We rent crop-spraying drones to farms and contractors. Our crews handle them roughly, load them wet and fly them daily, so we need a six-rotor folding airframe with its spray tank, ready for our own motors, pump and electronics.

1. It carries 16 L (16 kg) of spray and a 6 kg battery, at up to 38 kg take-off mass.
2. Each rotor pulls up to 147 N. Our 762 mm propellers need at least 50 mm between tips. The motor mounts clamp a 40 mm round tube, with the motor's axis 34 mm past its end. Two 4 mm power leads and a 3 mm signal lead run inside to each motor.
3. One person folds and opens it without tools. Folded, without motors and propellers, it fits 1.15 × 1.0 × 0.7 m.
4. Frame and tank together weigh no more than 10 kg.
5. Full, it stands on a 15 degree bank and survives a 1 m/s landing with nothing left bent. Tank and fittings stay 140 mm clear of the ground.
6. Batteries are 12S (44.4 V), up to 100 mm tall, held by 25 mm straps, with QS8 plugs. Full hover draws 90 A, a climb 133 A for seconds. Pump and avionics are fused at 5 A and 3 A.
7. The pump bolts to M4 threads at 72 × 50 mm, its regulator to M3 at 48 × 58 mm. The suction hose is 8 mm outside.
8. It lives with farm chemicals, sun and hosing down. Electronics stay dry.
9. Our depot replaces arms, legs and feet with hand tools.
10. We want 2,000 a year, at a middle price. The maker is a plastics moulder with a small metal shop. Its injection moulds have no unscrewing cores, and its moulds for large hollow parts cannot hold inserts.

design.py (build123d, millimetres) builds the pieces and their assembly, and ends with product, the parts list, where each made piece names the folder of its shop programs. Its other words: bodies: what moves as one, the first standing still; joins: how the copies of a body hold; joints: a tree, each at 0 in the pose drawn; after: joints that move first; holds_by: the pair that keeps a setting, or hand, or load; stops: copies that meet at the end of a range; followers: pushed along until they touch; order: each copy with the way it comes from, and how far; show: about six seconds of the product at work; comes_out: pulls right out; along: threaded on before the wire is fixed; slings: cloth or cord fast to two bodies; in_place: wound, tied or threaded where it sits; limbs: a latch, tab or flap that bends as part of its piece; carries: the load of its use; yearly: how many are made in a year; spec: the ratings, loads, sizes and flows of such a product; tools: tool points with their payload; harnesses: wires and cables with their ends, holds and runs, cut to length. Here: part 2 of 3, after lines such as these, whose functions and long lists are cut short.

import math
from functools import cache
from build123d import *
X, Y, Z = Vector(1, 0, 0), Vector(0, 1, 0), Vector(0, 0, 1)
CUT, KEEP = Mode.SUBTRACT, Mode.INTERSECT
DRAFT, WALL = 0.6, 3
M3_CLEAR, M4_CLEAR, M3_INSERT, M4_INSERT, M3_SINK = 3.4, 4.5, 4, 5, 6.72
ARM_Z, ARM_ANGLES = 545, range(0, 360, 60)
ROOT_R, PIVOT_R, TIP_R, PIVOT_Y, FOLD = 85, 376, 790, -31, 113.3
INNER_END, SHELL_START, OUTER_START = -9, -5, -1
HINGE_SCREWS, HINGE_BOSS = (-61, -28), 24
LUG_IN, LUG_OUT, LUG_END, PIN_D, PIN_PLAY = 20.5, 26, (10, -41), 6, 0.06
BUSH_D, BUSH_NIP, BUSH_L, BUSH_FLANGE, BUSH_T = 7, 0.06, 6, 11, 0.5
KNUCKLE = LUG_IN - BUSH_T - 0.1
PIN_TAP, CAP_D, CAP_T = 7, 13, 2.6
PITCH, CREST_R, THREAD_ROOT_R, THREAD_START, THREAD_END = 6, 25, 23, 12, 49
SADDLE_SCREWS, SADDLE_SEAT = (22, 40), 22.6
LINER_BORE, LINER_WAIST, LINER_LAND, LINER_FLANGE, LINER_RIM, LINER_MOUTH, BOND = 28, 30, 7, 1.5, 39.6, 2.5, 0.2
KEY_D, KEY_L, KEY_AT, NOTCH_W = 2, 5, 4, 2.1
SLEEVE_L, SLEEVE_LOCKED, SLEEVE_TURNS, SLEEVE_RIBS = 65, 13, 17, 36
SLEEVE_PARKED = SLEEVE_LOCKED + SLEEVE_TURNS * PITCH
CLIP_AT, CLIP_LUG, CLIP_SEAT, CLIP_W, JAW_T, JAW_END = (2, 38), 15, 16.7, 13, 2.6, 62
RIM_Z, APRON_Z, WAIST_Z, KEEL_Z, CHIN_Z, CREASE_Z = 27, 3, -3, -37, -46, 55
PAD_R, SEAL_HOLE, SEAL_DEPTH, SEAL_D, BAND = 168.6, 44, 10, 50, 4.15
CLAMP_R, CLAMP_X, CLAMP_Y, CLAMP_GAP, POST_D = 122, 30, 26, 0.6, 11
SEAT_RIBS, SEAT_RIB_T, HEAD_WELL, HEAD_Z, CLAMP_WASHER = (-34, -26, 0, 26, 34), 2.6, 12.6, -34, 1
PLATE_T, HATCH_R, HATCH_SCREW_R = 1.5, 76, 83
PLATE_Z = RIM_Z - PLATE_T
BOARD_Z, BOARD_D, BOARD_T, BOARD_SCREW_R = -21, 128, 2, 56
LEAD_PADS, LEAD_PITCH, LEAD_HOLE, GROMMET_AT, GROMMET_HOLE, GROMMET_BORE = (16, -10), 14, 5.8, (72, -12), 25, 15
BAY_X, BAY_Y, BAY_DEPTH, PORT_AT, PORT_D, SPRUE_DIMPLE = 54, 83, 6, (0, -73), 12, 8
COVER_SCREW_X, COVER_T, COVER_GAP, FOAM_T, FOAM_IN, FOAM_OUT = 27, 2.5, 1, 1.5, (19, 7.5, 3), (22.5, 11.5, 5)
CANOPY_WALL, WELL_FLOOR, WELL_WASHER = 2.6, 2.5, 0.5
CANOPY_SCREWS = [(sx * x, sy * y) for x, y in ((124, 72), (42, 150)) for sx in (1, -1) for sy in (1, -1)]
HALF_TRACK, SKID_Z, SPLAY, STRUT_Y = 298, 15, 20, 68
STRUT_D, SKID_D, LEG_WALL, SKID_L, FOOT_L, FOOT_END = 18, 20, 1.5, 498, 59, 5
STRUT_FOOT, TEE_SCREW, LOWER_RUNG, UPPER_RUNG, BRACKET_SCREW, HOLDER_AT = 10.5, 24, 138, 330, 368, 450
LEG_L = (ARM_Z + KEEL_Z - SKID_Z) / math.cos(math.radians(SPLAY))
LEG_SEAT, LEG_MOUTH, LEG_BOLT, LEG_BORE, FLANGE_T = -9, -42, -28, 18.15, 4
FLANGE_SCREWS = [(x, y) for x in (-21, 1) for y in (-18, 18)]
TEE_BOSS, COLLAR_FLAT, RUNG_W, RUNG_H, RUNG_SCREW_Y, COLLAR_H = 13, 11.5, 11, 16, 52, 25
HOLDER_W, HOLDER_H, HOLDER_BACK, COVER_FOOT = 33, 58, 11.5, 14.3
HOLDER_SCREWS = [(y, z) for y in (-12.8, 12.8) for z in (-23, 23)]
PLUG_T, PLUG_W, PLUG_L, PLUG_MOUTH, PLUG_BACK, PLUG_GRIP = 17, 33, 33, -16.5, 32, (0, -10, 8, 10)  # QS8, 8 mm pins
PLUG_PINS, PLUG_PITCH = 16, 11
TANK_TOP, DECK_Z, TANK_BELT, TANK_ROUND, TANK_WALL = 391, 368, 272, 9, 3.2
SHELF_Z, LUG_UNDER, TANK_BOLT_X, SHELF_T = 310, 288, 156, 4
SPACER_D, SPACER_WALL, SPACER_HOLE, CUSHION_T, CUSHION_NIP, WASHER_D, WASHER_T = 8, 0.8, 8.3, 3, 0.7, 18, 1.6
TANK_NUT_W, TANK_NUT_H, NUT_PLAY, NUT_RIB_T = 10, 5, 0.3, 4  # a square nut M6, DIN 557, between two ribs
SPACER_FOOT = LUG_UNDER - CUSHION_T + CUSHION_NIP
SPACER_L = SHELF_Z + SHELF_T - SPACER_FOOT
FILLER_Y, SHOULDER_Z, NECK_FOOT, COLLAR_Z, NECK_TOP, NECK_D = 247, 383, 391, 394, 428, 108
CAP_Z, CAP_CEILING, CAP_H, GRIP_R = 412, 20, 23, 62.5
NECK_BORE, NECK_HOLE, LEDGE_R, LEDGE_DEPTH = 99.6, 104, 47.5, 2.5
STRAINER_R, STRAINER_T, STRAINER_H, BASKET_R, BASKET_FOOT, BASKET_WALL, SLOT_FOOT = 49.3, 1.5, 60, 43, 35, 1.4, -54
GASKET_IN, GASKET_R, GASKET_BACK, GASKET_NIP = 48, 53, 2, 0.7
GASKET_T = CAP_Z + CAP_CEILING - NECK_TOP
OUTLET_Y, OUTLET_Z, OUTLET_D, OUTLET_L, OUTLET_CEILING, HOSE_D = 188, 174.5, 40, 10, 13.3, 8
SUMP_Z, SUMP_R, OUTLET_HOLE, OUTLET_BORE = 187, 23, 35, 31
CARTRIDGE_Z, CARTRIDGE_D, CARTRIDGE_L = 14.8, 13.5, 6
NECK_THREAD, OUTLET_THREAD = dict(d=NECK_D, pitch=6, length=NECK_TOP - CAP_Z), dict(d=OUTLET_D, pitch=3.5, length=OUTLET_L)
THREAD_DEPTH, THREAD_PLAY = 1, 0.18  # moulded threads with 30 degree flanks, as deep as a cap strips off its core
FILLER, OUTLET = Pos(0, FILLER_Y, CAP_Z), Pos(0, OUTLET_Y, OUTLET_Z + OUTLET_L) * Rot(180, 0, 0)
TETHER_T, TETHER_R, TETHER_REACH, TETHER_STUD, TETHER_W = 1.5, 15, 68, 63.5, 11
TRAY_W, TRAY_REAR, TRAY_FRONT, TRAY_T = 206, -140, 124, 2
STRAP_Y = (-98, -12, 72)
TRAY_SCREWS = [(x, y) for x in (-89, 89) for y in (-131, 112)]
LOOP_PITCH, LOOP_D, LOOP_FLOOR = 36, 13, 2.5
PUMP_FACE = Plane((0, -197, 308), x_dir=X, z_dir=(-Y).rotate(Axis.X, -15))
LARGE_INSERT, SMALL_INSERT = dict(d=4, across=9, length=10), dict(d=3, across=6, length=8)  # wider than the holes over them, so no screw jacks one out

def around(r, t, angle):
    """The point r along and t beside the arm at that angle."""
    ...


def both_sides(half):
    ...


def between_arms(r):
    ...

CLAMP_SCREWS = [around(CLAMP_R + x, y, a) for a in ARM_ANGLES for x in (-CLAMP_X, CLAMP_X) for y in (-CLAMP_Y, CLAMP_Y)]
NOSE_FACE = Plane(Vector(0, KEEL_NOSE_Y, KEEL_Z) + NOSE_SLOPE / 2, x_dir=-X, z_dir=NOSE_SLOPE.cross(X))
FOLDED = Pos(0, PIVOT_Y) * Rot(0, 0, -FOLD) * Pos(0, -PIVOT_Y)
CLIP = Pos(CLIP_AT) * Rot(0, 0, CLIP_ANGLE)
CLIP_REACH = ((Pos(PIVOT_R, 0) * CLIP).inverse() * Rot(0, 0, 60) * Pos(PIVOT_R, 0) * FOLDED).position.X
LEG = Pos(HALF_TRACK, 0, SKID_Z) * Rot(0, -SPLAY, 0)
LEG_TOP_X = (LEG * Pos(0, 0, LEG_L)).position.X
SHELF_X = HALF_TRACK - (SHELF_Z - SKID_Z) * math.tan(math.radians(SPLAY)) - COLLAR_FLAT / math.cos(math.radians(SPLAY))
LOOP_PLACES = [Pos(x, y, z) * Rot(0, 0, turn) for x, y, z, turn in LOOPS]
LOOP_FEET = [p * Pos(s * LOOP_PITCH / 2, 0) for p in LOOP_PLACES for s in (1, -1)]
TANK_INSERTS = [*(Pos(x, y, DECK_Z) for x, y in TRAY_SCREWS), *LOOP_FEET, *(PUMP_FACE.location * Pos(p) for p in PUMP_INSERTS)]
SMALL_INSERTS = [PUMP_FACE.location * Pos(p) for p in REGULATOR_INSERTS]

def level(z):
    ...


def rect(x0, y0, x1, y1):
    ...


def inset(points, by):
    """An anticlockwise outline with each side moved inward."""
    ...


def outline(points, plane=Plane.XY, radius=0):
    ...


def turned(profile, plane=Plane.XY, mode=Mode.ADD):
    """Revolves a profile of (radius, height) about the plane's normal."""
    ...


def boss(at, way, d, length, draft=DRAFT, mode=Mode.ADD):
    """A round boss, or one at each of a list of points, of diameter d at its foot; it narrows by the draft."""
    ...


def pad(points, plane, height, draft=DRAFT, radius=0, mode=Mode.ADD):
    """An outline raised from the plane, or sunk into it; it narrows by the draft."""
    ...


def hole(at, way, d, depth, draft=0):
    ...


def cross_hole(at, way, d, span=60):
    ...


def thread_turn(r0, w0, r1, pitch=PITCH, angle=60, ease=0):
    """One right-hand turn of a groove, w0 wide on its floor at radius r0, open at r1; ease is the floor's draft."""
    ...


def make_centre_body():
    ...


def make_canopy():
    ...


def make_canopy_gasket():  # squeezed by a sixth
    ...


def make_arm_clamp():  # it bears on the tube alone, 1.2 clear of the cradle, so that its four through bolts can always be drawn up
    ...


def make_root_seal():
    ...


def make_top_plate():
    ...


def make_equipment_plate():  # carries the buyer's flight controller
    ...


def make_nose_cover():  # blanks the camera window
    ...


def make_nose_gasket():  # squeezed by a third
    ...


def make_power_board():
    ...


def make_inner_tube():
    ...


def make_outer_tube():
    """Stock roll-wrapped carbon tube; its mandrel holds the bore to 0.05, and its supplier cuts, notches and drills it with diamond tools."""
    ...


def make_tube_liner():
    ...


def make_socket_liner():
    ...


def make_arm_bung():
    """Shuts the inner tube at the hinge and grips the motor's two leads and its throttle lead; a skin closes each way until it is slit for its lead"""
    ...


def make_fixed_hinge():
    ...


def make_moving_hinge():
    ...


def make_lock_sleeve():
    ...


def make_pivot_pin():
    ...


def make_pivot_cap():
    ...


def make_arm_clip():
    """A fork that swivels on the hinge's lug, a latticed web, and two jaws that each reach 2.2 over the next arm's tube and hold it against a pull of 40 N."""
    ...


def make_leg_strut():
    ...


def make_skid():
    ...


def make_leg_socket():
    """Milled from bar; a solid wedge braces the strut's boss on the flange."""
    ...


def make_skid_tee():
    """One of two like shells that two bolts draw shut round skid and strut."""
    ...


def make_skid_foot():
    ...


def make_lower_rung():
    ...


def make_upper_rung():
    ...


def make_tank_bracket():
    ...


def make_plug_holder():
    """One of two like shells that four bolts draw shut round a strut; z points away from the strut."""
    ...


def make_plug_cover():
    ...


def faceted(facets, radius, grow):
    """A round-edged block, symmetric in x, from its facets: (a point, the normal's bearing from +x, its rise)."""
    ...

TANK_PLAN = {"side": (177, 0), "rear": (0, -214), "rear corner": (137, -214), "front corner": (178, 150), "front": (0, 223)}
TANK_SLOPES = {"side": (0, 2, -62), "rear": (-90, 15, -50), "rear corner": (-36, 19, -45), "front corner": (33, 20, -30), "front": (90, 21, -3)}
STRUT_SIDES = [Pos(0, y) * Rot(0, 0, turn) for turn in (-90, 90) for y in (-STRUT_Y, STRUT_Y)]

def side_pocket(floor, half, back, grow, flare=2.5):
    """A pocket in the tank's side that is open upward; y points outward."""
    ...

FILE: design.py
def bolt_notch(grow):
    """The room for a bolt's head under a lug; y points outward."""
    front, bevel = inset(both_sides([(19, LUG_UNDER - 100), (16.5, LUG_UNDER)]), -grow), 1 + 0.6 * grow
    with BuildPart() as notch:
        loft([outline(inset(front, by), Plane.XZ.offset(grow - y), 5 + grow - by) for y, by in ((145, bevel), (145 + bevel, 0), (210, 0))], ruled=True)
    return notch.part


def insert_socket(wall, d, across, length):
    """A blind socket, or with wall the skin round it. Its barbed insert is heat-set, since the shop's rotational moulds hold no inserts"""
    r, deep = across / 2 - 0.04 + wall, length + 1 + wall
    root = [(r + 1.1, 1), (r + 1.1, 0.2 - wall), (r, -wall - 2.5)] if wall else [(r, 1)]
    with BuildPart() as socket:
        turned([(0, 1), *root, (r, -deep), (0, -deep)])
        if wall:
            fillet(socket.edges().sort_by(Axis.Z)[0], wall)
    return socket.part


@cache
def tank_form(wall=0):
    """The shut tank's outside, or with wall its inside."""
    lower = [((*TANK_PLAN[k], TANK_BELT), bearing, under) for k, (bearing, _, under) in TANK_SLOPES.items()]
    upper = [((*TANK_PLAN[k], TANK_BELT), bearing, over) for k, (bearing, over, _) in TANK_SLOPES.items()]
    hull = faceted([*lower, *upper, ((176, 0, 300), 0, 23), ((0, 0, TANK_TOP), 0, 90), ((0, 165, 193), -90, -83)], TANK_ROUND, -wall)
    bridge = faceted([((0, 0, SHOULDER_Z - 1), 0, 90), ((0, 0, 225), 0, -90), ((0, 150, 0), -90, 0), ((0, FILLER_Y + 15, 0), 90, 0), ((0, 303, 316), 90, -45),
                      ((64, 213, TANK_BELT), 30, 0), ((64, 213, TANK_BELT), 30, -22)], TANK_ROUND, -wall)
    deck = faceted([((0, 0, DECK_Z), 0, -90), ((107, 0, DECK_Z), 0, -14), ((0, 136, DECK_Z), 90, -25)], 4, wall)
    step = faceted([((0, 0, DECK_Z), 0, -90), ((0, -138, DECK_Z), 90, -40)], 5, wall)
    seat = faceted([(tuple(PUMP_FACE.origin), 90, -15), ((0, -187, 345), 90, -2), ((52, -197, 308), 52, -4)], 4, wall)
    channel = faceted([((0, -160, 243), 90, 78), ((54, 0, 243), 0, 30)], 5, wall)
    bead = faceted([((0, 0, DECK_Z - 3), 0, -90), ((98, 0, DECK_Z), 0, -58), *(((0, 21 * s, DECK_Z), 90 * s, -58) for s in (1, -1)), ((101, 0, DECK_Z), 0, 0)], 4, wall)  # ways for the straps
    panel = side_pocket(328, 27, 152, wall, 19)
    groove = side_pocket(SHELF_Z, 20.5, 144, wall)
    notch = bolt_notch(wall)
    with BuildPart() as filler:
        r = TANK_ROUND
        turned([(0, 225), (40 - r, 225), (67 - r, SHOULDER_Z - r), (0, SHOULDER_Z - r)], Plane((0, FILLER_Y, 0), x_dir=-Y))
        split(bisect_by=Plane((0, 303, 315), z_dir=(0, 1, -1)).offset(-r), keep=Keep.BOTTOM)
        offset(amount=r - wall, kind=Kind.ARC)
    sockets = [p * insert_socket(wall, **size) for size, places in ((LARGE_INSERT, TANK_INSERTS), (SMALL_INSERT, SMALL_INSERTS)) for p in places]
    with BuildPart() as form:
        add(hull)
        add(bridge)
        for pockets, radius in ((deck + step, 6), (seat, 6), ([Rot(0, 0, turn) * panel for turn in (-90, 90)], 4.2),
                                ([p * groove for p in STRUT_SIDES], 6), ([p * notch for p in STRUT_SIDES], 5)):
            add(pockets, mode=CUT)
            fillet(form.edges(Select.NEW), radius - wall)
        add([channel, *(Pos(0, y) * bead for y in STRAP_Y)], mode=CUT)
        add(filler.part)
        stub, shoulder, top, c = NECK_D / 2 + 3.4 - wall, SHOULDER_Z - wall, NECK_FOOT - wall, 0.4 + 0.5 * wall
        turned([(0, 370), (stub + c, 370), (stub + c, shoulder), (stub, shoulder + c), (stub - 0.2, top), (0, top)], Plane((0, FILLER_Y, 0), x_dir=-Y))
        turned([(0, SUMP_Z + wall), (SUMP_R + 0.5 - 0.73 * wall, SUMP_Z + wall), (SUMP_R + 8 - 1.05 * wall, 210), (0, 210)], Plane((0, OUTLET_Y, 0), x_dir=Y))
        hole([(p * Pos(0, TANK_BOLT_X, LUG_UNDER - 1)).position for p in STRUT_SIDES], Z, SPACER_D + 1.3 + 2 * wall, SHELF_Z - LUG_UNDER + 2, 1)  # tunnels for the sleeves
        add(sockets, mode=CUT)
    return form.part


def make_tank():  # rotationally moulded, with its two necks spin-welded on, where larger lots are blown
    skin, room = tank_form(), tank_form(TANK_WALL)
    with BuildPart() as tank:
        add(skin)
        add(room, mode=CUT)
        hole((0, FILLER_Y, NECK_FOOT), -Z, NECK_HOLE, TANK_WALL + 2)
        hole((0, OUTLET_Y, SUMP_Z), Z, OUTLET_HOLE, TANK_WALL + 2)
    return tank.part


def thread_grooves(female, d, pitch, length):
    """The turns of a moulded thread's groove, from the cap's mouth at z = 0."""
    floor, mouth = (d / 2 + THREAD_PLAY, d / 2 - THREAD_DEPTH - 0.1) if female else (d / 2 - THREAD_DEPTH, d / 2 + 0.2)
    groove = thread_turn(floor, pitch / 2 - 0.5 * THREAD_DEPTH, mouth, pitch, ease=0.015 * pitch * female)
    return [Pos(0, 0, (n + female / 2) * pitch) * groove for n in range(-1, math.ceil(length / pitch) + 1)]


def make_filler_neck():
    """A welding flange with its pilot, the cap's thread, a flat rim for the gasket, and a ledge for the strainer; z = 0 at the cap's mouth."""
    r, root, bore, pilot, top, foot = NECK_D / 2, NECK_D / 2 - THREAD_DEPTH - 0.05, NECK_BORE / 2, NECK_HOLE / 2 - 0.1, NECK_THREAD["length"], NECK_FOOT - CAP_Z
    ledge, flange, grooves = top - LEDGE_DEPTH, COLLAR_Z - CAP_Z, thread_grooves(False, **NECK_THREAD)
    with BuildPart() as neck:
        turned([(bore + 0.5, foot - 3), (pilot - 0.4, foot - 3), (pilot, foot), (r + 3, foot), (r + 3, flange), (r, flange), (r, -6), (root, -5), (root, 0), (r, 0),
                (r, top - 1.6), (root, top - 1), (root, top), (bore + 0.1, top), (bore, ledge), (LEDGE_R, ledge), (LEDGE_R + 0.1, ledge - 1.2), (bore, ledge - 2.4)])
        for groove in grooves:
            add(groove, mode=CUT)
    return neck.part


def make_outlet_neck():
    """A threaded spout with a welding flange, on which the cap's mouth stops at z = 0"""
    r, root, bore, pilot, foot = OUTLET_D / 2, OUTLET_D / 2 - THREAD_DEPTH - 0.05, OUTLET_BORE / 2, OUTLET_HOLE / 2 - 0.1, OUTLET_Z + OUTLET_L - SUMP_Z
    grooves = thread_grooves(False, **OUTLET_THREAD)
    with BuildPart() as neck:
        turned([(bore + 0.3, foot - 3), (pilot - 0.4, foot - 3), (pilot, foot), (SUMP_R, foot), (SUMP_R, 0), (root, 0), (root, 0.3), (r, 0.9),
                (r, OUTLET_L - 0.9), (root, OUTLET_L - 0.3), (root, OUTLET_L), (bore, OUTLET_L)])
        for groove in grooves:
            add(groove, mode=CUT)
        turned(rect(root - 0.5, foot, SUMP_R, 0))
    return neck.part


def make_tank_sleeve():  # takes the bolt's preload past lug and bracket, and sets the squeeze of the cushion under the lug
    with BuildPart() as sleeve:
        with BuildSketch():
            Circle(SPACER_D / 2)
            Circle(SPACER_D / 2 - SPACER_WALL, mode=CUT)
        extrude(amount=SPACER_L)
    return sleeve.part


def make_battery_plate():
    with BuildPart() as plate:
        with BuildSketch() as sketch:
            w = TRAY_W / 2
            Polygon(*both_sides([(24, TRAY_REAR + 8), (32, TRAY_REAR), (w, TRAY_REAR), (w, TRAY_FRONT - 10), (w - 10, TRAY_FRONT), (34, TRAY_FRONT), (26, TRAY_FRONT - 10)]), align=None)
            fillet(sketch.vertices(), 5)
            for s in (1, -1):
                with Locations(*((s * 38, y) for y in range(-80, 100, 22))):
                    SlotOverall(54, 7, rotation=s * 42, mode=CUT)
                with Locations(*((s * x, y) for x in (78, 88) for y in STRAP_Y)):  # for 25 mm battery straps
                    SlotOverall(44, 4.5, rotation=90, mode=CUT)
            with Locations(*TRAY_SCREWS):
                Circle(2.75, mode=CUT)
        extrude(amount=TRAY_T)
    return plate.part


def make_strap_loop():
    with BuildPart() as loop:
        extrude(outline(rect(-LOOP_PITCH / 2, -4, LOOP_PITCH / 2, 4), level(4)), 3, taper=3)
        for x in (-LOOP_PITCH / 2, LOOP_PITCH / 2):
            boss((x, 0, 0), Z, LOOP_D, 7, 2)
            hole((x, 0, LOOP_FLOOR), Z, 9, 5, -1)
            hole((x, 0, 0), Z, 5.5, LOOP_FLOOR)
    return loop.part


def cap_grip(z, by):
    with BuildSketch(level(z)) as sketch:
        Circle(GRIP_R - by)
        with PolarLocations(GRIP_R + 19.5, 12):
            Circle(21.5 + by, mode=CUT)
    return sketch.sketch.rotate(Axis.Z, 15)


def skirt_bore(ceiling, d):
    """A cap's drafted bore, from its ceiling to the lead-in at its mouth."""
    crest = d / 2 + THREAD_PLAY - THREAD_DEPTH
    return [(crest, ceiling), (crest + (ceiling - 1) * math.tan(math.radians(0.75)), 1), (crest + THREAD_DEPTH + 0.2, 0)]


def make_filler_cap():
    r, grooves = NECK_D / 2 + 2.6, thread_grooves(True, **NECK_THREAD)
    with BuildPart() as cap:
        turned([(r, 0), (r + 0.3, CAP_CEILING), *skirt_bore(CAP_CEILING, NECK_D)])
        for groove in grooves:
            add(groove, mode=CUT)
        with BuildPart():
            loft([cap_grip(0, 0), cap_grip(CAP_H - 1.5, 0.3), cap_grip(CAP_H, 1.6)], ruled=True)
            loft([cap_grip(0, 1.7), cap_grip(CAP_CEILING, 2)], mode=CUT)
        turned([(GASKET_IN - 1.6, CAP_CEILING), (GASKET_IN - 1.4, CAP_CEILING - 2.8), (GASKET_IN, CAP_CEILING - 2.8), (GASKET_IN, CAP_CEILING)])  # the gasket's seat
        for a in range(45, 360, 90):  # thumb lugs
            loft([outline(rect(x0, -t, x1, t), level(z).rotated((0, 0, a)), 1) for z, x0, x1, t in ((CAP_H, 34, 59, 2.1), (CAP_H + 8, 42, 56, 1.6))])
        boss((0, 0, CAP_H), Z, 14, 1.5, 10)
        hole((0, 0, CAP_CEILING), Z, 5, 5, -1)
        for x in (-9, 9):  # air inlets
            cross_hole((x, 0, CAP_H), Z, 2)
    return cap.part


def make_vent_valve():  # an umbrella whose rim presses 0.3 on the cap round the air inlets; its bulb holds the tether
    top = CAP_H - CAP_CEILING + 1.5 + TETHER_T
    with BuildPart() as valve:
        turned([(0, -2.2), (4, -2.2), (11, -1.3), (12, -0.8), (12, 0.3), (11.2, 0.3), (10.4, -0.3), (4.5, -0.6), (4, 0),
                (2.55, 0), (2.55, top), (3.5, top), (3.5, top + 0.6), (2, top + 2.5), (0, top + 2.5)])
    return valve.part


def make_cap_gasket():  # 40 Shore A, stretched onto its seat in the cap; about 30 N bends its lip 0.7 on the neck's rim
    bore, back = GASKET_IN - 0.8, GASKET_T - GASKET_BACK
    with BuildPart() as gasket:
        turned([(bore, GASKET_T), (bore, back), (GASKET_R - 1.5, back), (GASKET_R - 2.9, -GASKET_NIP), (GASKET_R - 2, -GASKET_NIP), (GASKET_R, back), (GASKET_R, GASKET_T)])
    return gasket.part


def basket_radius(z):
    return BASKET_R + (BASKET_R - BASKET_FOOT) * z / STRAINER_H


def make_strainer():  # the wall's slots run on into the flange, where the tank's air leaves past a full basket
    floor = STRAINER_T - STRAINER_H
    with BuildPart() as slot:
        extrude(outline(both_sides([(0.5, SLOT_FOOT), (1.05, 2 * STRAINER_T)]), Plane.YZ.offset(LEDGE_R - 1.5)), -14)
    with BuildPart() as strainer:
        turned([(0, -STRAINER_H), (BASKET_FOOT, -STRAINER_H), (BASKET_R, 0), (STRAINER_R, 0), (STRAINER_R, STRAINER_T),
                *((basket_radius(z) - BASKET_WALL, z) for z in (STRAINER_T, floor)), (0, floor)])
        with BuildSketch(level(-STRAINER_H)):
            with PolarLocations(22, 24):
                Rectangle(18, 1.2)
        extrude(amount=STRAINER_T, mode=CUT)
        with PolarLocations(0, 36, 5):
            add(slot.part, mode=CUT)
    return strainer.part


TETHER_TOP, COLLAR_TOP = CAP_Z + CAP_H + 1.5, CAP_Z - COLLAR_Z - 0.6
COLLAR_LUG = TETHER_TOP - 2 * TETHER_R - TETHER_T - COLLAR_Z


def collar_slot():
    with BuildPart() as slot:
        pad(rect(-16, -2.4, 16, 2.4), Plane((NECK_D / 2 - 4, 0, 7), x_dir=Y, z_dir=X), 40, -1, 2.2)
    return slot.part


def make_neck_collar():
    """The tether's ring; its lip snaps in under the neck's thread."""
    r, h, slot = NECK_D / 2 + 0.2, COLLAR_TOP, collar_slot()
    with BuildPart() as collar:
        turned([(r + 0.35, 0), (r + 2.9, 0), (r + 2.5, h), (r - 0.7, h), (r - 0.7, h - 0.8), (r, h - 2.8)])
        pad(rect(-6, r + 0.8, 6, TETHER_STUD + 4), level(COLLAR_LUG - 2.5), 2.5, 1, 1)
        turned([(0, 0), (2.1, 0), (2.1, TETHER_T + 0.2), (3.5, TETHER_T + 0.3), (3.5, 2.4), (1.5, 4.2), (0, 4.2)], Plane((0, TETHER_STUD, COLLAR_LUG)))
        add([slot, Rot(0, 0, 180) * slot], mode=CUT)
    return collar.part


def make_cap_tether():
    with BuildPart() as tether:
        with BuildSketch(Plane.YZ):
            with Locations((TETHER_REACH, -TETHER_R)):
                Circle(TETHER_R + TETHER_T)
                Circle(TETHER_R, mode=CUT)
                Rectangle(40, 40, align=(Align.MAX, Align.CENTER), mode=CUT)
            Polygon(*rect(-6, 0, TETHER_REACH, TETHER_T), align=None)
            Polygon(*rect(TETHER_STUD - 5, -2 * TETHER_R - TETHER_T, TETHER_REACH, -2 * TETHER_R), align=None)
        extrude(amount=TETHER_W / 2, both=True)
        hole((0, 0, 0), Z, 5, TETHER_T)
        hole((0, TETHER_STUD, -2 * TETHER_R), -Z, 4, TETHER_T)
    return tether.part


def make_outlet_cap():
    r, roof, grooves = OUTLET_D / 2, OUTLET_CEILING + WALL, thread_grooves(True, **OUTLET_THREAD)
    seat, mouth = CARTRIDGE_D / 2, CARTRIDGE_Z + CARTRIDGE_L
    with BuildPart() as cap:  # an 8 mm hose is gripped by the cartridge in its spigot, and sealed by the pad
        turned([(r + 3, 0), (r + 2.85, OUTLET_CEILING), *skirt_bore(OUTLET_CEILING, OUTLET_D)])
        for groove in grooves:
            add(groove, mode=CUT)
        turned([(r + 2.85, OUTLET_CEILING), (r + 2.8, roof - 1.3), (r + 1.5, roof), (seat + 2.8, roof), (seat + 2.2, mouth), (seat + 0.3, mouth), (seat, mouth - 0.8),
                (seat - 0.05, CARTRIDGE_Z), (HOSE_D / 2 + 0.2, CARTRIDGE_Z), (HOSE_D / 2 + 0.15, OUTLET_CEILING)])
        flute = Solid.make_cylinder(2, 15, Plane((r + 4.3, 0, 2), z_dir=(-0.015, 0, 1)))
        with PolarLocations(0, 12):
            add(flute, mode=CUT)
    return cap.part


def make_outlet_pad():
    with BuildPart() as seal:
        with BuildSketch():
            Circle(OUTLET_D / 2 - THREAD_DEPTH)
            Circle(HOSE_D / 2 - 0.3, mode=CUT)
        extrude(amount=4)
    return seal.part


# ---------------------------------------------------------------- bought parts

def key_socket(z, across, depth):
    extrude(outline([around(across / math.sqrt(3), 0, a) for a in ARM_ANGLES], level(z)), -depth, mode=CUT)


def make_button_screw(d, length):
    r, h = 0.95 * d, 0.55 * d
    with BuildPart() as screw:
        turned([(0, -length), (d / 2, -length), (d / 2, 0), (r, 0), (r, 0.15 * h), (0.8 * r, 0.6 * h), (0.45 * r, h), (0, h)])
        key_socket(h, {3: 2, 4: 2.5}[d], 0.6 * h)
    return screw.part


def make_cap_screw(d, length):
    r = {4: 3.5, 6: 5}[d]
    with BuildPart() as screw:
        turned([(0, -length), (d / 2, -length), (d / 2, 0), (r, 0), (r, 0.9 * d), (r - 0.1 * d, d), (0, d)])
        key_socket(d, d - 1, 0.55 * d)
    return screw.part


def make_sunk_screw(length):
    with BuildPart() as screw:
        turned([(0, -length), (1.5, -length), (1.5, 1.5 - M3_SINK / 2), (M3_SINK / 2, 0), (0, 0)])
        key_socket(0, 2, 1.2)
    return screw.part


def make_lock_nut(d):
    across, hexagon, h = {3: (5.5, 2.4, 4), 4: (7, 3.2, 5)}[d]
    with BuildPart() as nut:
        with BuildSketch():
            RegularPolygon(across / 2, 6, major_radius=False)
        extrude(amount=hexagon)
        boss((0, 0, hexagon), Z, 0.94 * across, h - hexagon, 14)
        cross_hole((0, 0, 0), Z, d)
    return nut.part


def make_square_nut(d):
    with BuildPart() as nut:
        with BuildSketch():
            Rectangle(TANK_NUT_W, TANK_NUT_W)
            Circle(d / 2, mode=CUT)
        extrude(amount=TANK_NUT_H)
    return nut.part


def make_ring(bore, d, z0, z1):
    with BuildPart() as ring:
        turned(rect(bore / 2, z0, d / 2, z1))
    return ring.part


def make_pivot_bush():
    r, end = (BUSH_D + BUSH_NIP) / 2, BUSH_T - BUSH_L
    with BuildPart() as bush:
        turned([(PIN_D / 2, end), (r - 0.2, end), (r, end + 0.5), (r, 0), (BUSH_FLANGE / 2, 0), (BUSH_FLANGE / 2, BUSH_T), (PIN_D / 2, BUSH_T)])
    return bush.part


def make_blind_insert(d, across, length):
    with BuildPart() as insert:
        turned([(0, -length), (across / 2, -length), (across / 2, 0), (d / 2, 0), (d / 2, 1.5 - length), (0, 1.5 - length)])
    return insert.part


def make_clinch_nut():
    with BuildPart() as nut:
        turned([(1.5, -0.9), (2.1, -0.9), (2.1, 0), (3.15, 0), (3.15, 1.5), (1.5, 1.5)])
    return nut.part


def make_grommet(d, bore):
    r = d / 2
    with BuildPart() as grommet:
        turned([(bore / 2, -2), (r + 2, -2), (r + 2, 0), (r, 0), (r, WALL), (r + 0.8, WALL), (r + 0.8, WALL + 0.6), (r - 0.5, WALL + 2.5), (bore / 2, WALL + 2.5)])
    return grommet.part


def make_hose_cartridge():
    """A barbed body and the collet that grips an 8 mm hose."""
    r, bore = CARTRIDGE_D / 2, HOSE_D / 2 + 0.1
    with BuildPart() as cartridge:
        turned([(bore, 0), (r - 0.5, 0), (r, 0.8), (r, CARTRIDGE_L), (5, CARTRIDGE_L), (5, CARTRIDGE_L + 0.5), (6.2, CARTRIDGE_L + 0.5), (6.2, CARTRIDGE_L + 2), (bore, CARTRIDGE_L + 2)])
    return cartridge.part


def make_battery_plug():
    """Male QS8 with its wire cap; the mouth faces -x."""
    w, t, back = PLUG_W / 2, PLUG_T / 2, PLUG_MOUTH + PLUG_L
    with BuildPart() as plug:
        extrude(outline(rect(-w, -t, w, t), Plane.YZ.offset(PLUG_MOUTH), 3.5), PLUG_L)
        pad(rect(3.5 - w, 1.5 - t, w - 3.5, t - 1.5), Plane.YZ.offset(back), 9, 3, 3)
        pad(rect(5.5 - w, 3 - t, w - 5.5, t - 3), Plane.YZ.offset(back), PLUG_BACK - back, 1, 3)
        extrude(outline(rect(1.5 - w, 1.5 - t, w - 1.5, t - 1.5), Plane.YZ.offset(PLUG_MOUTH), 2.5), 15, mode=CUT)
        for s in (1, -1):
            boss((PLUG_MOUTH + 15, s * PLUG_PINS / 2, 0), -X, 8, 14, 0)
            extrude(outline(rect(*PLUG_GRIP), level(s * t)), -0.7 * s, mode=CUT)
    return plug.part


# ---------------------------------------------------------------- places

def facing(at, way):
    """The place of a screw whose head, or a nut whose crown, looks that way."""
    return Plane(at, z_dir=way).location


BODY = Pos(0, 0, ARM_Z)
ARMS = [BODY * Rot(0, 0, a) for a in ARM_ANGLES]
HINGES = [arm * Pos(PIVOT_R, 0) for arm in ARMS]
OUTERS = [hinge * FOLDED for hinge in HINGES]
SOCKET_LINERS = [hinge * Plane((INNER_END, 0, 0), x_dir=Y, z_dir=-X).location for hinge in HINGES]
TUBE_LINERS = [outer * Plane.YZ.offset(OUTER_START).location for outer in OUTERS]
SIDES = [Rot(0, 0, 0), Rot(0, 0, 180)]
LEGS = [side * LEG for side in SIDES]
STRUTS = [leg * Pos(0, y) for leg in LEGS for y in (-STRUT_Y, STRUT_Y)]
LUGS = [side * Pos(0, y) for side in SIDES for y in (-STRUT_Y, STRUT_Y)]
HOLDER = STRUTS[0] * Pos(0, 0, HOLDER_AT) * Plane.YZ.location
PLUG = HOLDER * Pos(0, 0, HOLDER_BACK + PLUG_T / 2)
NOSE = BODY * NOSE_FACE.location
LEG_BOLTS = [(0, TEE_BOSS, TEE_BOSS), (TEE_SCREW, TEE_BOSS, TEE_BOSS), (UPPER_RUNG, COLLAR_FLAT, COLLAR_FLAT + WALL),
             (BRACKET_SCREW, STRUT_D / 2, COLLAR_FLAT + WALL), (LEG_L + LEG_BOLT, COLLAR_FLAT, COLLAR_FLAT)]

if __name__ == "__main__":
    clamp, seal, inner, fixed, clip = make_arm_clamp(), make_root_seal(), make_inner_tube(), make_fixed_hinge(), make_arm_clip()
    outer, liner, moving, sleeve, pin, cap = make_outer_tube(), make_tube_liner(), make_moving_hinge(), make_lock_sleeve(), make_pivot_pin(), make_pivot_cap()
    strut, skid, socket, tee, foot = make_leg_strut(), make_skid(), make_leg_socket(), make_skid_tee(), make_skid_foot()
    low_rung, top_rung, bracket, holder, loop = make_lower_rung(), make_upper_rung(), make_tank_bracket(), make_plug_holder(), make_strap_loop()
    m3 = {length: make_button_screw(3, length) for length in (6, 8, 10, 16, 35)}
    m4 = {length: make_button_screw(4, length) for length in (8, 12)}
    sunk, socket_liner, well_washer = make_sunk_screw(8), make_socket_liner(), make_ring(3.2, 6, 0, WELL_WASHER)
    nut, tank_nut = {d: make_lock_nut(d) for d in (3, 4)}, make_square_nut(6)
    clip_bolt, tank_bolt, clinch, washer = make_cap_screw(4, 40), make_cap_screw(6, 40), make_clinch_nut(), make_ring(6.4, WASHER_D, 0, WASHER_T)
    clamp_screw, clamp_washer = make_cap_screw(4, 70), make_ring(4.3, 12, 0, CLAMP_WASHER)
    tank_sleeve, cushion = make_tank_sleeve(), make_ring(SPACER_D, WASHER_D, 0, CUSHION_T)
    bung, bush, key = make_arm_bung(), make_pivot_bush(), make_ring(KEY_D - 0.8, KEY_D, 0, KEY_L)
    insert_m3, insert_m4 = make_ring(3, M3_INSERT, -4, 0), make_ring(4, M4_INSERT, -8, 0)
    insert_tank, insert_small = make_blind_insert(**LARGE_INSERT), make_blind_insert(**SMALL_INSERT)
    assembly = Compound(children=[
        BODY * make_centre_body(),  # Centre body-1
        BODY * make_canopy(),  # Canopy-1
        BODY * make_canopy_gasket(),  # Canopy gasket-1
        BODY * Pos(0, 0, PLATE_Z) * make_top_plate(),  # Top plate-1
        BODY * Pos(0, 0, RIM_Z) * make_equipment_plate(),  # Equipment plate-1
        BODY * Pos(0, 0, BOARD_Z) * make_power_board(),  # Power board-1
        BODY * Pos(*GROMMET_AT, KEEL_Z) * make_grommet(GROMMET_HOLE, GROMMET_BORE),  # Grommet-1
        BODY * Pos(*PORT_AT, KEEL_Z + BAY_DEPTH) * make_grommet(PORT_D, 0),  # Blind grommet-1
        NOSE * make_nose_gasket(),  # Nose gasket-1
        NOSE * Pos(0, 0, COVER_GAP) * make_nose_cover(),  # Nose cover-1
        *[arm * Pos(CLAMP_R, 0) * clamp for arm in ARMS],  # Arm clamp
        *[arm * facing((PAD_R, 0, 0), X) * seal for arm in ARMS],  # Root seal
        *[h * inner for h in HINGES],  # Inner tube
        *[p * socket_liner for p in SOCKET_LINERS],  # Socket liner
        *[p * bung for p in SOCKET_LINERS],  # Arm bung
        *[h * fixed for h in HINGES],  # Fixed hinge
        *[h * CLIP * clip for h in HINGES],  # Arm clip
        *[h * Pos(0, PIVOT_Y) * pin for h in HINGES],  # Pivot pin
        *[h * facing(Y * PIVOT_Y + way * LUG_OUT, way) * cap for h in HINGES for way in (Z, -Z)],  # Pivot cap
        *[o * outer for o in OUTERS],  # Outer tube
        *[p * liner for p in TUBE_LINERS],  # Tube liner
        *[o * moving for o in OUTERS],  # Moving hinge
        *[o * Plane.YZ.offset(SLEEVE_PARKED).location * sleeve for o in OUTERS],  # Lock sleeve
        *[s * strut for s in STRUTS],  # Leg strut
        *[s * Pos(0, 0, LEG_L) * socket for s in STRUTS],  # Leg socket
        *[s * side * tee for s in STRUTS for side in SIDES],  # Skid tee
        *[leg * skid for leg in LEGS],  # Skid
        *[leg * facing(way * (SKID_L / 2 + FOOT_END - FOOT_L), way) * foot for leg in LEGS for way in (-Y, Y)],  # Skid foot
        *[leg * Pos(0, 0, LOWER_RUNG) * low_rung for leg in LEGS],  # Lower rung
        *[leg * Pos(0, 0, UPPER_RUNG) * top_rung for leg in LEGS],  # Upper rung
        *[lug * Pos(SHELF_X, 0, SHELF_Z) * bracket for lug in LUGS],  # Tank bracket
        *[HOLDER * Rot(0, turn, 0) * holder for turn in (0, 180)],  # Plug holder
        HOLDER * make_plug_cover(),  # Plug cover-1
        PLUG * make_battery_plug(),  # Battery plug-1
        Location() * make_tank(),  # Tank-1
        FILLER * make_filler_neck(),  # Filler neck-1
        OUTLET * make_outlet_neck(),  # Outlet neck-1
        *[lug * Pos(TANK_BOLT_X, 0, SPACER_FOOT) * tank_sleeve for lug in LUGS],  # Tank sleeve
        Pos(0, 0, DECK_Z) * make_battery_plate(),  # Battery plate-1
        *[p * loop for p in LOOP_PLACES],  # Strap loop
        Pos(0, FILLER_Y, COLLAR_Z) * make_neck_collar(),  # Neck collar-1
        Pos(0, FILLER_Y, NECK_TOP - LEDGE_DEPTH) * make_strainer(),  # Strainer-1
        Pos(0, FILLER_Y, NECK_TOP) * make_cap_gasket(),  # Cap gasket-1

        FILLER * make_filler_cap(),  # Filler cap-1
        FILLER * Pos(0, 0, CAP_CEILING) * make_vent_valve(),  # Vent valve-1
        Pos(0, FILLER_Y, TETHER_TOP) * make_cap_tether(),  # Cap tether-1
        OUTLET * make_outlet_cap(),  # Outlet cap-1
        OUTLET * facing((0, 0, OUTLET_CEILING), -Z) * make_outlet_pad(),  # Outlet pad-1
        OUTLET * Pos(0, 0, CARTRIDGE_Z) * make_hose_cartridge(),  # Hose cartridge-1
        *[BODY * facing((x, y, HEAD_Z), -Z) * clamp_washer for x, y in CLAMP_SCREWS],  # Clamp washer
        *[BODY * facing((x, y, HEAD_Z - CLAMP_WASHER), -Z) * clamp_screw for x, y in CLAMP_SCREWS],  # Clamp screw
        *[BODY * Pos(x, y, RIM_Z) * nut[4] for x, y in CLAMP_SCREWS],  # Clamp nut
        *[arm * Pos(CLAMP_R, 0, PLATE_Z) * insert_m3 for arm in ARMS],  # Retaining insert
        *[arm * Pos(CLAMP_R, 0, PLATE_Z) * m3[8] for arm in ARMS],  # Retaining screw
        *[BODY * facing((x, y, PLATE_Z), -Z) * clinch for x, y in (*CANOPY_SCREWS, *between_arms(HATCH_SCREW_R))],  # Clinch nut
        *[BODY * Pos(x, y, RIM_Z + WELL_FLOOR) * well_washer for x, y in CANOPY_SCREWS],  # Canopy washer
        *[BODY * Pos(x, y, RIM_Z + WELL_FLOOR + WELL_WASHER) * m3[8] for x, y in CANOPY_SCREWS],  # Canopy screw
        *[BODY * Pos(x, y, RIM_Z + PLATE_T) * m3[6] for x, y in between_arms(HATCH_SCREW_R)],  # Plate screw
        *[BODY * Pos(x, y, BOARD_Z) * insert_m3 for x, y in between_arms(BOARD_SCREW_R)],  # Board insert
        *[BODY * Pos(x, y, BOARD_Z + BOARD_T) * m3[6] for x, y in between_arms(BOARD_SCREW_R)],  # Board screw
        *[NOSE * Pos(s * COVER_SCREW_X, 0) * insert_m3 for s in (1, -1)],  # Nose insert
        *[NOSE * Pos(s * COVER_SCREW_X, 0, COVER_GAP + COVER_T) * m3[8] for s in (1, -1)],  # Nose screw
        *[h * facing(X * x + way * HINGE_BOSS, way) * m3[10] for h in HINGES for way in (Z, -Z, Y, -Y) for x in HINGE_SCREWS],  # Hinge screw
        *[h * facing(Y * PIVOT_Y + way * KNUCKLE, way) * bush for h in HINGES for way in (Z, -Z)],  # Pivot bush
        *[p * facing((-LINER_RIM / 2, 0, KEY_AT), X) * key for p in (*SOCKET_LINERS, *TUBE_LINERS)],  # Key pin
        *[h * facing(Y * PIVOT_Y + way * (LUG_OUT + CAP_T), way) * sunk for h in HINGES for way in (Z, -Z)],  # Pivot screw
        *[o * facing((x, -SADDLE_SEAT, 0), -Y) * sunk for o in OUTERS for x in SADDLE_SCREWS],  # Liner screw
        *[h * CLIP * Pos(0, 0, CLIP_SEAT) * clip_bolt for h in HINGES],  # Clip bolt
        *[h * CLIP * Pos(0, 0, -CLIP_SEAT) * Rot(180, 0, 0) * nut[4] for h in HINGES],  # Clip nut
        *[BODY * lug * facing((LEG_TOP_X + x, y, KEEL_Z), -Z) * insert_m4 for lug in LUGS for x, y in FLANGE_SCREWS],  # Leg insert
        *[BODY * lug * facing((LEG_TOP_X + x, y, KEEL_Z - FLANGE_T), -Z) * m4[12] for lug in LUGS for x, y in FLANGE_SCREWS],  # Flange screw
        *[s * facing((head, 0, z), X) * m3[35] for s in STRUTS for z, head, _ in LEG_BOLTS],  # Leg bolt
        *[s * facing((-back, 0, z), -X) * nut[3] for s in STRUTS for z, _, back in LEG_BOLTS],  # Leg nut
        *[leg * facing((RUNG_W / 2, s * RUNG_SCREW_Y, z), X) * m3[16] for leg in LEGS for z in (LOWER_RUNG, UPPER_RUNG) for s in (1, -1)],  # Rung bolt
        *[leg * facing((-RUNG_W / 2, s * RUNG_SCREW_Y, z), -X) * nut[3] for leg in LEGS for z in (LOWER_RUNG, UPPER_RUNG) for s in (1, -1)],  # Rung nut
        *[HOLDER * Pos(x, y, COVER_FOOT) * m3[35] for x, y in HOLDER_SCREWS],  # Holder bolt
        *[HOLDER * facing((x, y, -HOLDER_BACK), -Z) * nut[3] for x, y in HOLDER_SCREWS],  # Holder nut
        *[lug * Pos(TANK_BOLT_X, 0, SPACER_FOOT) * cushion for lug in LUGS],  # Tank cushion
        *[lug * facing((TANK_BOLT_X, 0, SPACER_FOOT), -Z) * washer for lug in LUGS],  # Tank washer
        *[lug * facing((TANK_BOLT_X, 0, SPACER_FOOT - WASHER_T), -Z) * tank_bolt for lug in LUGS],  # Tank bolt
        *[lug * Pos(TANK_BOLT_X, 0, SHELF_Z + SHELF_T) * tank_nut for lug in LUGS],  # Tank nut
        *[p * insert_tank for p in TANK_INSERTS],  # Tank insert
        *[p * insert_small for p in SMALL_INSERTS],  # Regulator insert
        *[Pos(x, y, DECK_Z + TRAY_T) * m4[8] for x, y in TRAY_SCREWS],  # Deck screw
        *[p * Pos(0, 0, LOOP_FLOOR) * m4[8] for p in LOOP_FEET],  # Deck screw
    ])


# ---------------------------------------------------------------- product

def copies(name, count, lot=0):
    """The names of one lot of a piece's copies."""
    return [f"{name}-{lot * count + n + 1}" for n in range(count)]


def spot(place, *at):
    return list((place * Pos(*at)).position)


def way_of(place, way):
    return list((place * Pos(way)).position - place.position)


def put(names, place, way, travel):
    return {"put": [names] if isinstance(names, str) else names, "from": way_of(place, way), "travel": travel}


def screw_on(name, place, thread):
    return {**put(name, place, Z, 4 * thread["pitch"]), "lead": thread["pitch"], "at": list(place.position)}


def arm_steps(k):
    n, h, o, screws = k + 1, HINGES[k], OUTERS[k], copies("Hinge screw", 8, k)
    caps, pivot_screws, bushes = (copies(name, 2, k) for name in ("Pivot cap", "Pivot screw", "Pivot bush"))
    inner = [{"group": f"inner arm {n}", "steps": [
        {"put": [f"Socket liner-{n}"]}, put(f"Key pin-{n}", h, -Y, 10), put(f"Inner tube-{n}", h, -X, 65), put(f"Fixed hinge-{n}", h, X, 70),
        *(put(screws[2 * i:2 * i + 2], h, way, 15) for i, way in enumerate((Z, -Z, Y, -Y))), put(f"Arm bung-{n}", h, X, 90),
        put(f"Arm clip-{n}", h * CLIP, X, 25), put(f"Clip nut-{n}", h, -Z, 15), put(f"Clip bolt-{n}", h, Z, 55)]},
        put(f"@inner arm {n}", h, X, 100),
        {"group": f"clamp {n}", "steps": [{"put": [f"Arm clamp-{n}"]}, put(f"Retaining insert-{n}", h, Z, 15)]},
        put(f"@clamp {n}", h, Z, 50), put(f"Retaining screw-{n}", h, Z, 20)]
    # The upper cap is screwed to the pin first, in a collet: the pin then hangs by this head, and a key in it holds the pin against the lower screw.
    outer = [{"group": f"outer arm {n}", "steps": [
        {"put": [f"Tube liner-{n}"]}, put(f"Key pin-{n + 6}", o, -Y, 10), put(f"Outer tube-{n}", o, X, 70), put(f"Moving hinge-{n}", o, -Y, 30),
        put(copies("Liner screw", 2, k), o, -Y, 15), put(f"Lock sleeve-{n}", o, X, 320), put(bushes[0], h, Z, 10), put(bushes[1], h, -Z, 10)]},
        {"group": f"pivot {n}", "steps": [{"put": [f"Pivot pin-{n}"]}, put(caps[0], h, Z, 15), put(pivot_screws[0], h, Z, 15)]},
        put(f"@outer arm {n}", h, (X - Y).normalized(), 50), put(f"@pivot {n}", h, Z, 60), put(caps[1], h, -Z, 15), put(pivot_screws[1], h, -Z, 15)]
    return inner, outer


def leg_steps(k):
    leg, side, struts = LEGS[k], SIDES[k], (2 * k, 2 * k + 1)

    def bolts(*which):
        """Each nut is held to its seat in a spanner, and its bolt is run into it."""
        return [put([copies(name, len(LEG_BOLTS), s)[i] for s in struts for i in which], leg, way, travel) for name, way, travel in (("Leg nut", -X, 7), ("Leg bolt", X, 40))]

    return [{"group": f"leg {k + 1}", "steps": [
        {"put": [f"Lower rung-{k + 1}"]}, put(copies("Leg strut", 2, k), leg, Z, 150), put(f"Upper rung-{k + 1}", leg, Z, 210),
        put(copies("Skid tee", 4, k)[1::2], leg, -X, 20), put(f"Skid-{k + 1}", leg, X, 30), put(copies("Skid tee", 4, k)[::2], leg, X, 20), *bolts(0, 1),
        *(put(name, leg, way, 65) for name, way in zip(copies("Skid foot", 2, k), (-Y, Y))),
        put(copies("Rung bolt", 4, k), leg, X, 25), put(copies("Rung nut", 4, k), leg, -X, 10),
        put(copies("Tank bracket", 2, k), leg, -X, 20), *bolts(2, 3), put(copies("Leg socket", 2, k), leg, Z, 45), *bolts(4)]},
        put(f"@leg {k + 1}", side, -Z, 30), put(copies("Flange screw", 8, k), side, -Z, 14)]


def made(material, finish, **more):
    return {"material": material, "finish": finish, **more}


def blind_insert(pitch, grams, d, across, length):
    return {"bought": f"blind knurled and barbed heat-set insert M{d}, {across} x {length}, nickel-plated", "material": "brass C360", "finish": "nickel", "grams": grams,
            "threads": [{"male": False, "d": d, "pitch": pitch, "from": [0, 0, 0], "to": [0, 0, 1.5 - length]}]}


NYLON, BLACK, ANODISED, RUBBER = "PA6-GF30", "#232325 plastic", "#1f1f22 anodised", "black rubber"
MADE = {
    **{name: made(NYLON, BLACK) for name in ("Centre body", "Arm clamp", "Nose cover", "Fixed hinge", "Moving hinge", "Lock sleeve", "Skid tee",
                                             "Lower rung", "Upper rung", "Tank bracket", "Plug holder", "Plug cover", "Strap loop", "Arm clip")},
    **{name: made("aluminium 6061-T6", ANODISED) for name in ("Inner tube", "Tube liner", "Socket liner", "Leg socket")},
    **{name: made("aluminium 7075-T6", ANODISED) for name in ("Leg strut", "Skid")},
    **{name: made("aluminium 5052-H32", ANODISED) for name in ("Top plate", "Equipment plate", "Battery plate")},
    **{name: made("rubber EPDM", RUBBER) for name in ("Root seal", "Arm bung", "Skid foot", "Cap gasket", "Cap tether", "Vent valve")},
    "Canopy": made("ASA", "#1c4cf2 paint"),
    "Canopy gasket": made("silicone", RUBBER),
    "Pivot pin": made("stainless steel 420", "stainless steel"),
    "Pivot cap": made("aluminium 6061-T6", "#ffdf3a anodised"),
    "Nose gasket": made("foam", RUBBER),  # closed-cell EPDM
    **{name: made("HDPE", "#f1f1f1 plastic") for name in ("Tank", "Filler neck", "Outlet neck")},
    "Tank sleeve": made("stainless steel 304", "stainless steel"),
    **{name: made("PP", BLACK) for name in ("Filler cap", "Outlet cap", "Neck collar")},
    "Strainer": made("PP", "white plastic"),
    "Outlet pad": made("silicone", "white rubber"),
    "Power board": made("FR4", "green"),
}
# Screws without a lock nut get medium thread lock, but for the canopy's, whose ASA it would crack.
# Beyond a lock nut's own drag, M3 is tightened to 0.4 N m (0.25 on the canopy), M4 to 1 N m (1.5 on the arm clamps), and the tank's M6 to 3 N m on its sleeve.
BOUGHT = {
    "ISO7380 M3x6": {"Plate screw": "stainless steel", "Board screw": "stainless steel"},
    "ISO7380 M3x10": {"Hinge screw": "#2a2a2c zinc flake"},
    "ISO7380 M3x8": {"Retaining screw": "stainless steel", "Canopy screw": "#2a2a2c zinc flake", "Nose screw": "#2a2a2c zinc flake"},
    **{size: dict.fromkeys(names, "stainless steel") for size, names in {
        "ISO7380 M3x16": ["Rung bolt"], "ISO7380 M3x35": ["Leg bolt", "Holder bolt"],
        "ISO7380 M4x8": ["Deck screw"], "ISO7380 M4x12": ["Flange screw"], "ISO4762 M4x70": ["Clamp screw"],
        "ISO10642 M3x8": ["Pivot screw", "Liner screw"], "ISO4762 M4x40": ["Clip bolt"], "ISO4762 M6x40": ["Tank bolt"],
        "ISO10511 M3": ["Leg nut", "Rung nut", "Holder nut"], "ISO10511 M4": ["Clip nut", "Clamp nut"],
        "CLINCH M3": ["Clinch nut"]}.items()},
    "INSERT M3x4": {"Board insert": "brass", "Nose insert": "brass", "Retaining insert": "brass"},
    "INSERT M4x8": {"Leg insert": "brass"},
}
SIX, HERE = range(1, 7), Location()
BODY_INSERTS = [*copies("Board insert", 6), *copies("Leg insert", 16), *copies("Nose insert", 2)]
JAW_ROOT = CLIP_REACH - 11
JAWS = [(n, name, s) for n in SIX for name, s in (("upper", 1), ("lower", -1))]
AJAR, LOCKED, CAP_OFF, CLIP_SWING = 35, -360 * SLEEVE_TURNS, 1080, [-46.5, 153]
WHEELBASE, THRUST = 1648, 147  # a motor's full thrust, in N
LEAD_OUTSIDE = [spot(PLUG, PLUG_BACK + 26, 19, -13), spot(BODY, GROMMET_AT[0] + 15, GROMMET_AT[1], KEEL_Z - 23)]  # clear of the battery
LEAD_INSIDE = [spot(BODY, *GROMMET_AT, BOARD_Z + 6), spot(BODY, 45, -17, BOARD_Z + 35)]

product = {
    "name": "Six-arm folding airframe of a 16 L agricultural spray drone",
    "yearly": 2000,
    "pieces": {**{name: {"folder": name.lower().replace(" ", "_"), **words} for name, words in MADE.items()},
               **{name: {"bought": size, "finish": finish} for size, names in BOUGHT.items() for name, finish in names.items()},
               "Grommet": {"bought": "rubber grommet 25 x 15 for a 3 mm wall", "material": "rubber EPDM", "finish": RUBBER, "grams": 4},
               "Blind grommet": {"bought": "blind rubber grommet 12 for a 3 mm wall", "material": "rubber EPDM", "finish": RUBBER, "grams": 1},
               "Canopy washer": {"bought": "nylon washer 3.2 x 6 x 0.5, DIN 433", "material": "PA6", "finish": "black plastic", "grams": 0.01},
               "Hose cartridge": {"bought": "push-in half cartridge for 8 mm tube, barbed", "material": "stainless steel 316", "finish": BLACK, "grams": 4},
               "Outer tube": {"bought": "roll-wrapped 3K carbon tube 40 x 37, cut to 413.5, notched and drilled", "material": "carbon fibre", "finish": "#26262a plastic", "grams": 116},
               "Pivot bush": {"bought": "polymer flanged plain bearing 6 x 7 x 6, flange 11 x 0.5 (GFM-0607-06)", "material": "PA6-GF30", "finish": "dark grey plastic", "grams": 0.13},
               "Key pin": {"bought": "spring pin 2 x 5, ISO 8752", "material": "stainless spring steel 301", "finish": "stainless steel", "grams": 0.08},
               "Clamp washer": {"bought": "large washer 4.3 x 12 x 1, ISO 7093", "material": "stainless steel 304", "finish": "stainless steel", "grams": 0.8},
               "Tank cushion": {"bought": "rubber washer 8 x 18 x 3, 60 Shore A", "material": "rubber EPDM", "finish": RUBBER, "grams": 0.7},
               "Tank washer": {"bought": "large washer 6.4 x 18 x 1.6, ISO 7093", "material": "stainless steel 304", "finish": "stainless steel", "grams": 2.8},
               "Tank nut": {"bought": "square nut M6, DIN 557", "material": "stainless steel 304", "finish": "stainless steel", "grams": 3,
                            "threads": [{"male": False, "d": 6, "pitch": 1, "from": [0, 0, 0], "to": [0, 0, TANK_NUT_H]}]},
               "Tank insert": blind_insert(0.7, 4.4, **LARGE_INSERT), "Regulator insert": blind_insert(0.5, 1.5, **SMALL_INSERT),
               "Battery plug": {"bought": "QS8 plug with wire cap, 8 mm pins, 500 V, 110 A without end, 180 A for seconds", "material": "PA6", "finish": "#e8c21c plastic", "grams": 32}},
    "bodies": {"frame": [],
               **{f"arm {n}": [f"Outer tube-{n}", f"Tube liner-{n}", f"Moving hinge-{n}", f"Key pin-{n + 6}", *copies("Liner screw", 2, n - 1), *copies("Pivot bush", 2, n - 1)] for n in SIX},
               **{f"clip {n}": [f"Arm clip-{n}", f"Clip bolt-{n}", f"Clip nut-{n}"] for n in SIX},
               **{f"sleeve {n}": [f"Lock sleeve-{n}"] for n in SIX},
               "cap": ["Filler cap-1", "Vent valve-1", "Cap gasket-1"],
               "outlet cap": ["Outlet cap-1", "Outlet pad-1", "Hose cartridge-1"]},
    # The glue is a toughened epoxy, on abraded and primed faces; each bond has screws through it as well.
    "joins": [*([name, "Centre body-1", "press"] for name in BODY_INSERTS),
              *([f"Retaining insert-{n}", f"Arm clamp-{n}", "press"] for n in SIX),
              *([name, "Top plate-1", "press"] for name in copies("Clinch nut", 14)),
              *([name, "Tank-1", "press"] for name in (*copies("Tank insert", len(TANK_INSERTS)), *copies("Regulator insert", len(SMALL_INSERTS)))),
              ["Filler neck-1", "Tank-1", "weld"], ["Outlet neck-1", "Tank-1", "weld"],
              *([f"{name}-{n}", f"Outer tube-{n}", "glue"] for n in SIX for name in ("Tube liner", "Moving hinge")),
              *([f"Fixed hinge-{n}", f"Inner tube-{n}", "glue"] for n in SIX),
              *([f"Leg socket-{n}", f"Leg strut-{n}", "glue"] for n in range(1, 5)),
              *([f"Key pin-{n + lot}", f"{name}-{n}", "press"] for n in SIX for lot, name in ((0, "Socket liner"), (6, "Tube liner"))),
              *([name, f"Moving hinge-{n}", "press"] for n in SIX for name in copies("Pivot bush", 2, n - 1)),
              *([f"Arm bung-{n}", f"Socket liner-{n}", "press"] for n in SIX),
              ["Cap gasket-1", "Filler cap-1", "press"], ["Strainer-1", "Filler neck-1", "rests"],
              ["Hose cartridge-1", "Outlet cap-1", "press"],
              *([f"Skid foot-{n + 1}", f"Skid-{n // 2 + 1}", "press"] for n in range(4)),
              ["Neck collar-1", "Filler neck-1", "snap"]],
    "joints": [*({"name": f"fold {n}", "type": "hinge", "on": "frame", "moves": f"arm {n}", "at": spot(HINGES[n - 1], 0, PIVOT_Y, 0), "axis": [0, 0, 1],
                  "range": [0, FOLD], "after": {f"fold {n % 6 + 1}": AJAR}, "holds_by": [f"Arm clip-{(n - 2) % 6 + 1}", f"Outer tube-{n}"]} for n in SIX),
               # A clip is turned in along its arm for flight; its lock nut sets the friction.
               *({"name": f"stow {n}", "type": "hinge", "on": "frame", "moves": f"clip {n}", "at": spot(HINGES[n - 1], *CLIP_AT, 0), "axis": [0, 0, 1],
                  "range": CLIP_SWING, "after": {f"fold {n % 6 + 1}": AJAR}, "holds_by": [f"Arm clip-{n}", f"Fixed hinge-{n}"]} for n in SIX),
               *({"name": f"lock {n}", "type": "screw", "on": f"arm {n}", "moves": f"sleeve {n}", "at": spot(OUTERS[n - 1], (THREAD_START + THREAD_END) / 2, 0, 0),
                  "axis": way_of(OUTERS[n - 1], X), "pitch": PITCH, "range": [LOCKED, 0], "comes_out": True,
                  "after": {f"fold {n % 6 + 1}": AJAR, f"fold {n}": FOLD}} for n in SIX),
               *({"name": name, "type": "screw", "on": "frame", "moves": body, "at": spot(place, 0, 0, 0), "axis": way_of(place, Z), "pitch": thread["pitch"],
                  "range": [0, CAP_OFF], "comes_out": True}
                 for name, body, place, thread in (("filler", "cap", FILLER, NECK_THREAD), ("outlet", "outlet cap", OUTLET, OUTLET_THREAD)))],
    "stops": [*({"joint": f"fold {n}", "at": FOLD, "between": [f"Outer tube-{n}", f"Fixed hinge-{n}"]} for n in SIX),
              *({"joint": f"fold {n}", "at": 0, "between": [f"Outer tube-{n}", f"Arm clip-{(n - 2) % 6 + 1}"]} for n in SIX),
              *({"joint": f"lock {n}", "at": LOCKED, "between": [f"Lock sleeve-{n}", f"Moving hinge-{n}"]} for n in SIX)],
    "limbs": [{"name": f"clip {n} {name}", "of": f"Arm clip-{n}", "box": [[JAW_ROOT, -CLIP_W / 2 - 1, 22 * s - 10], [CLIP_REACH + 23, CLIP_W / 2 + 1, 22 * s + 10]],
               "at": spot(HINGES[n - 1] * CLIP, JAW_ROOT, 0, 18.4 * s), "axis": way_of(HINGES[n - 1] * CLIP, Y * -s), "range": [0, 6.5]} for n, name, s in JAWS],
    "followers": [{"joint": f"clip {n} {name}", "between": [f"clip {n} {name}", f"Outer tube-{n % 6 + 1}"], "toward": -1} for n, name, _ in JAWS],
    "slings": [["Cap tether-1", "frame", "cap"]],
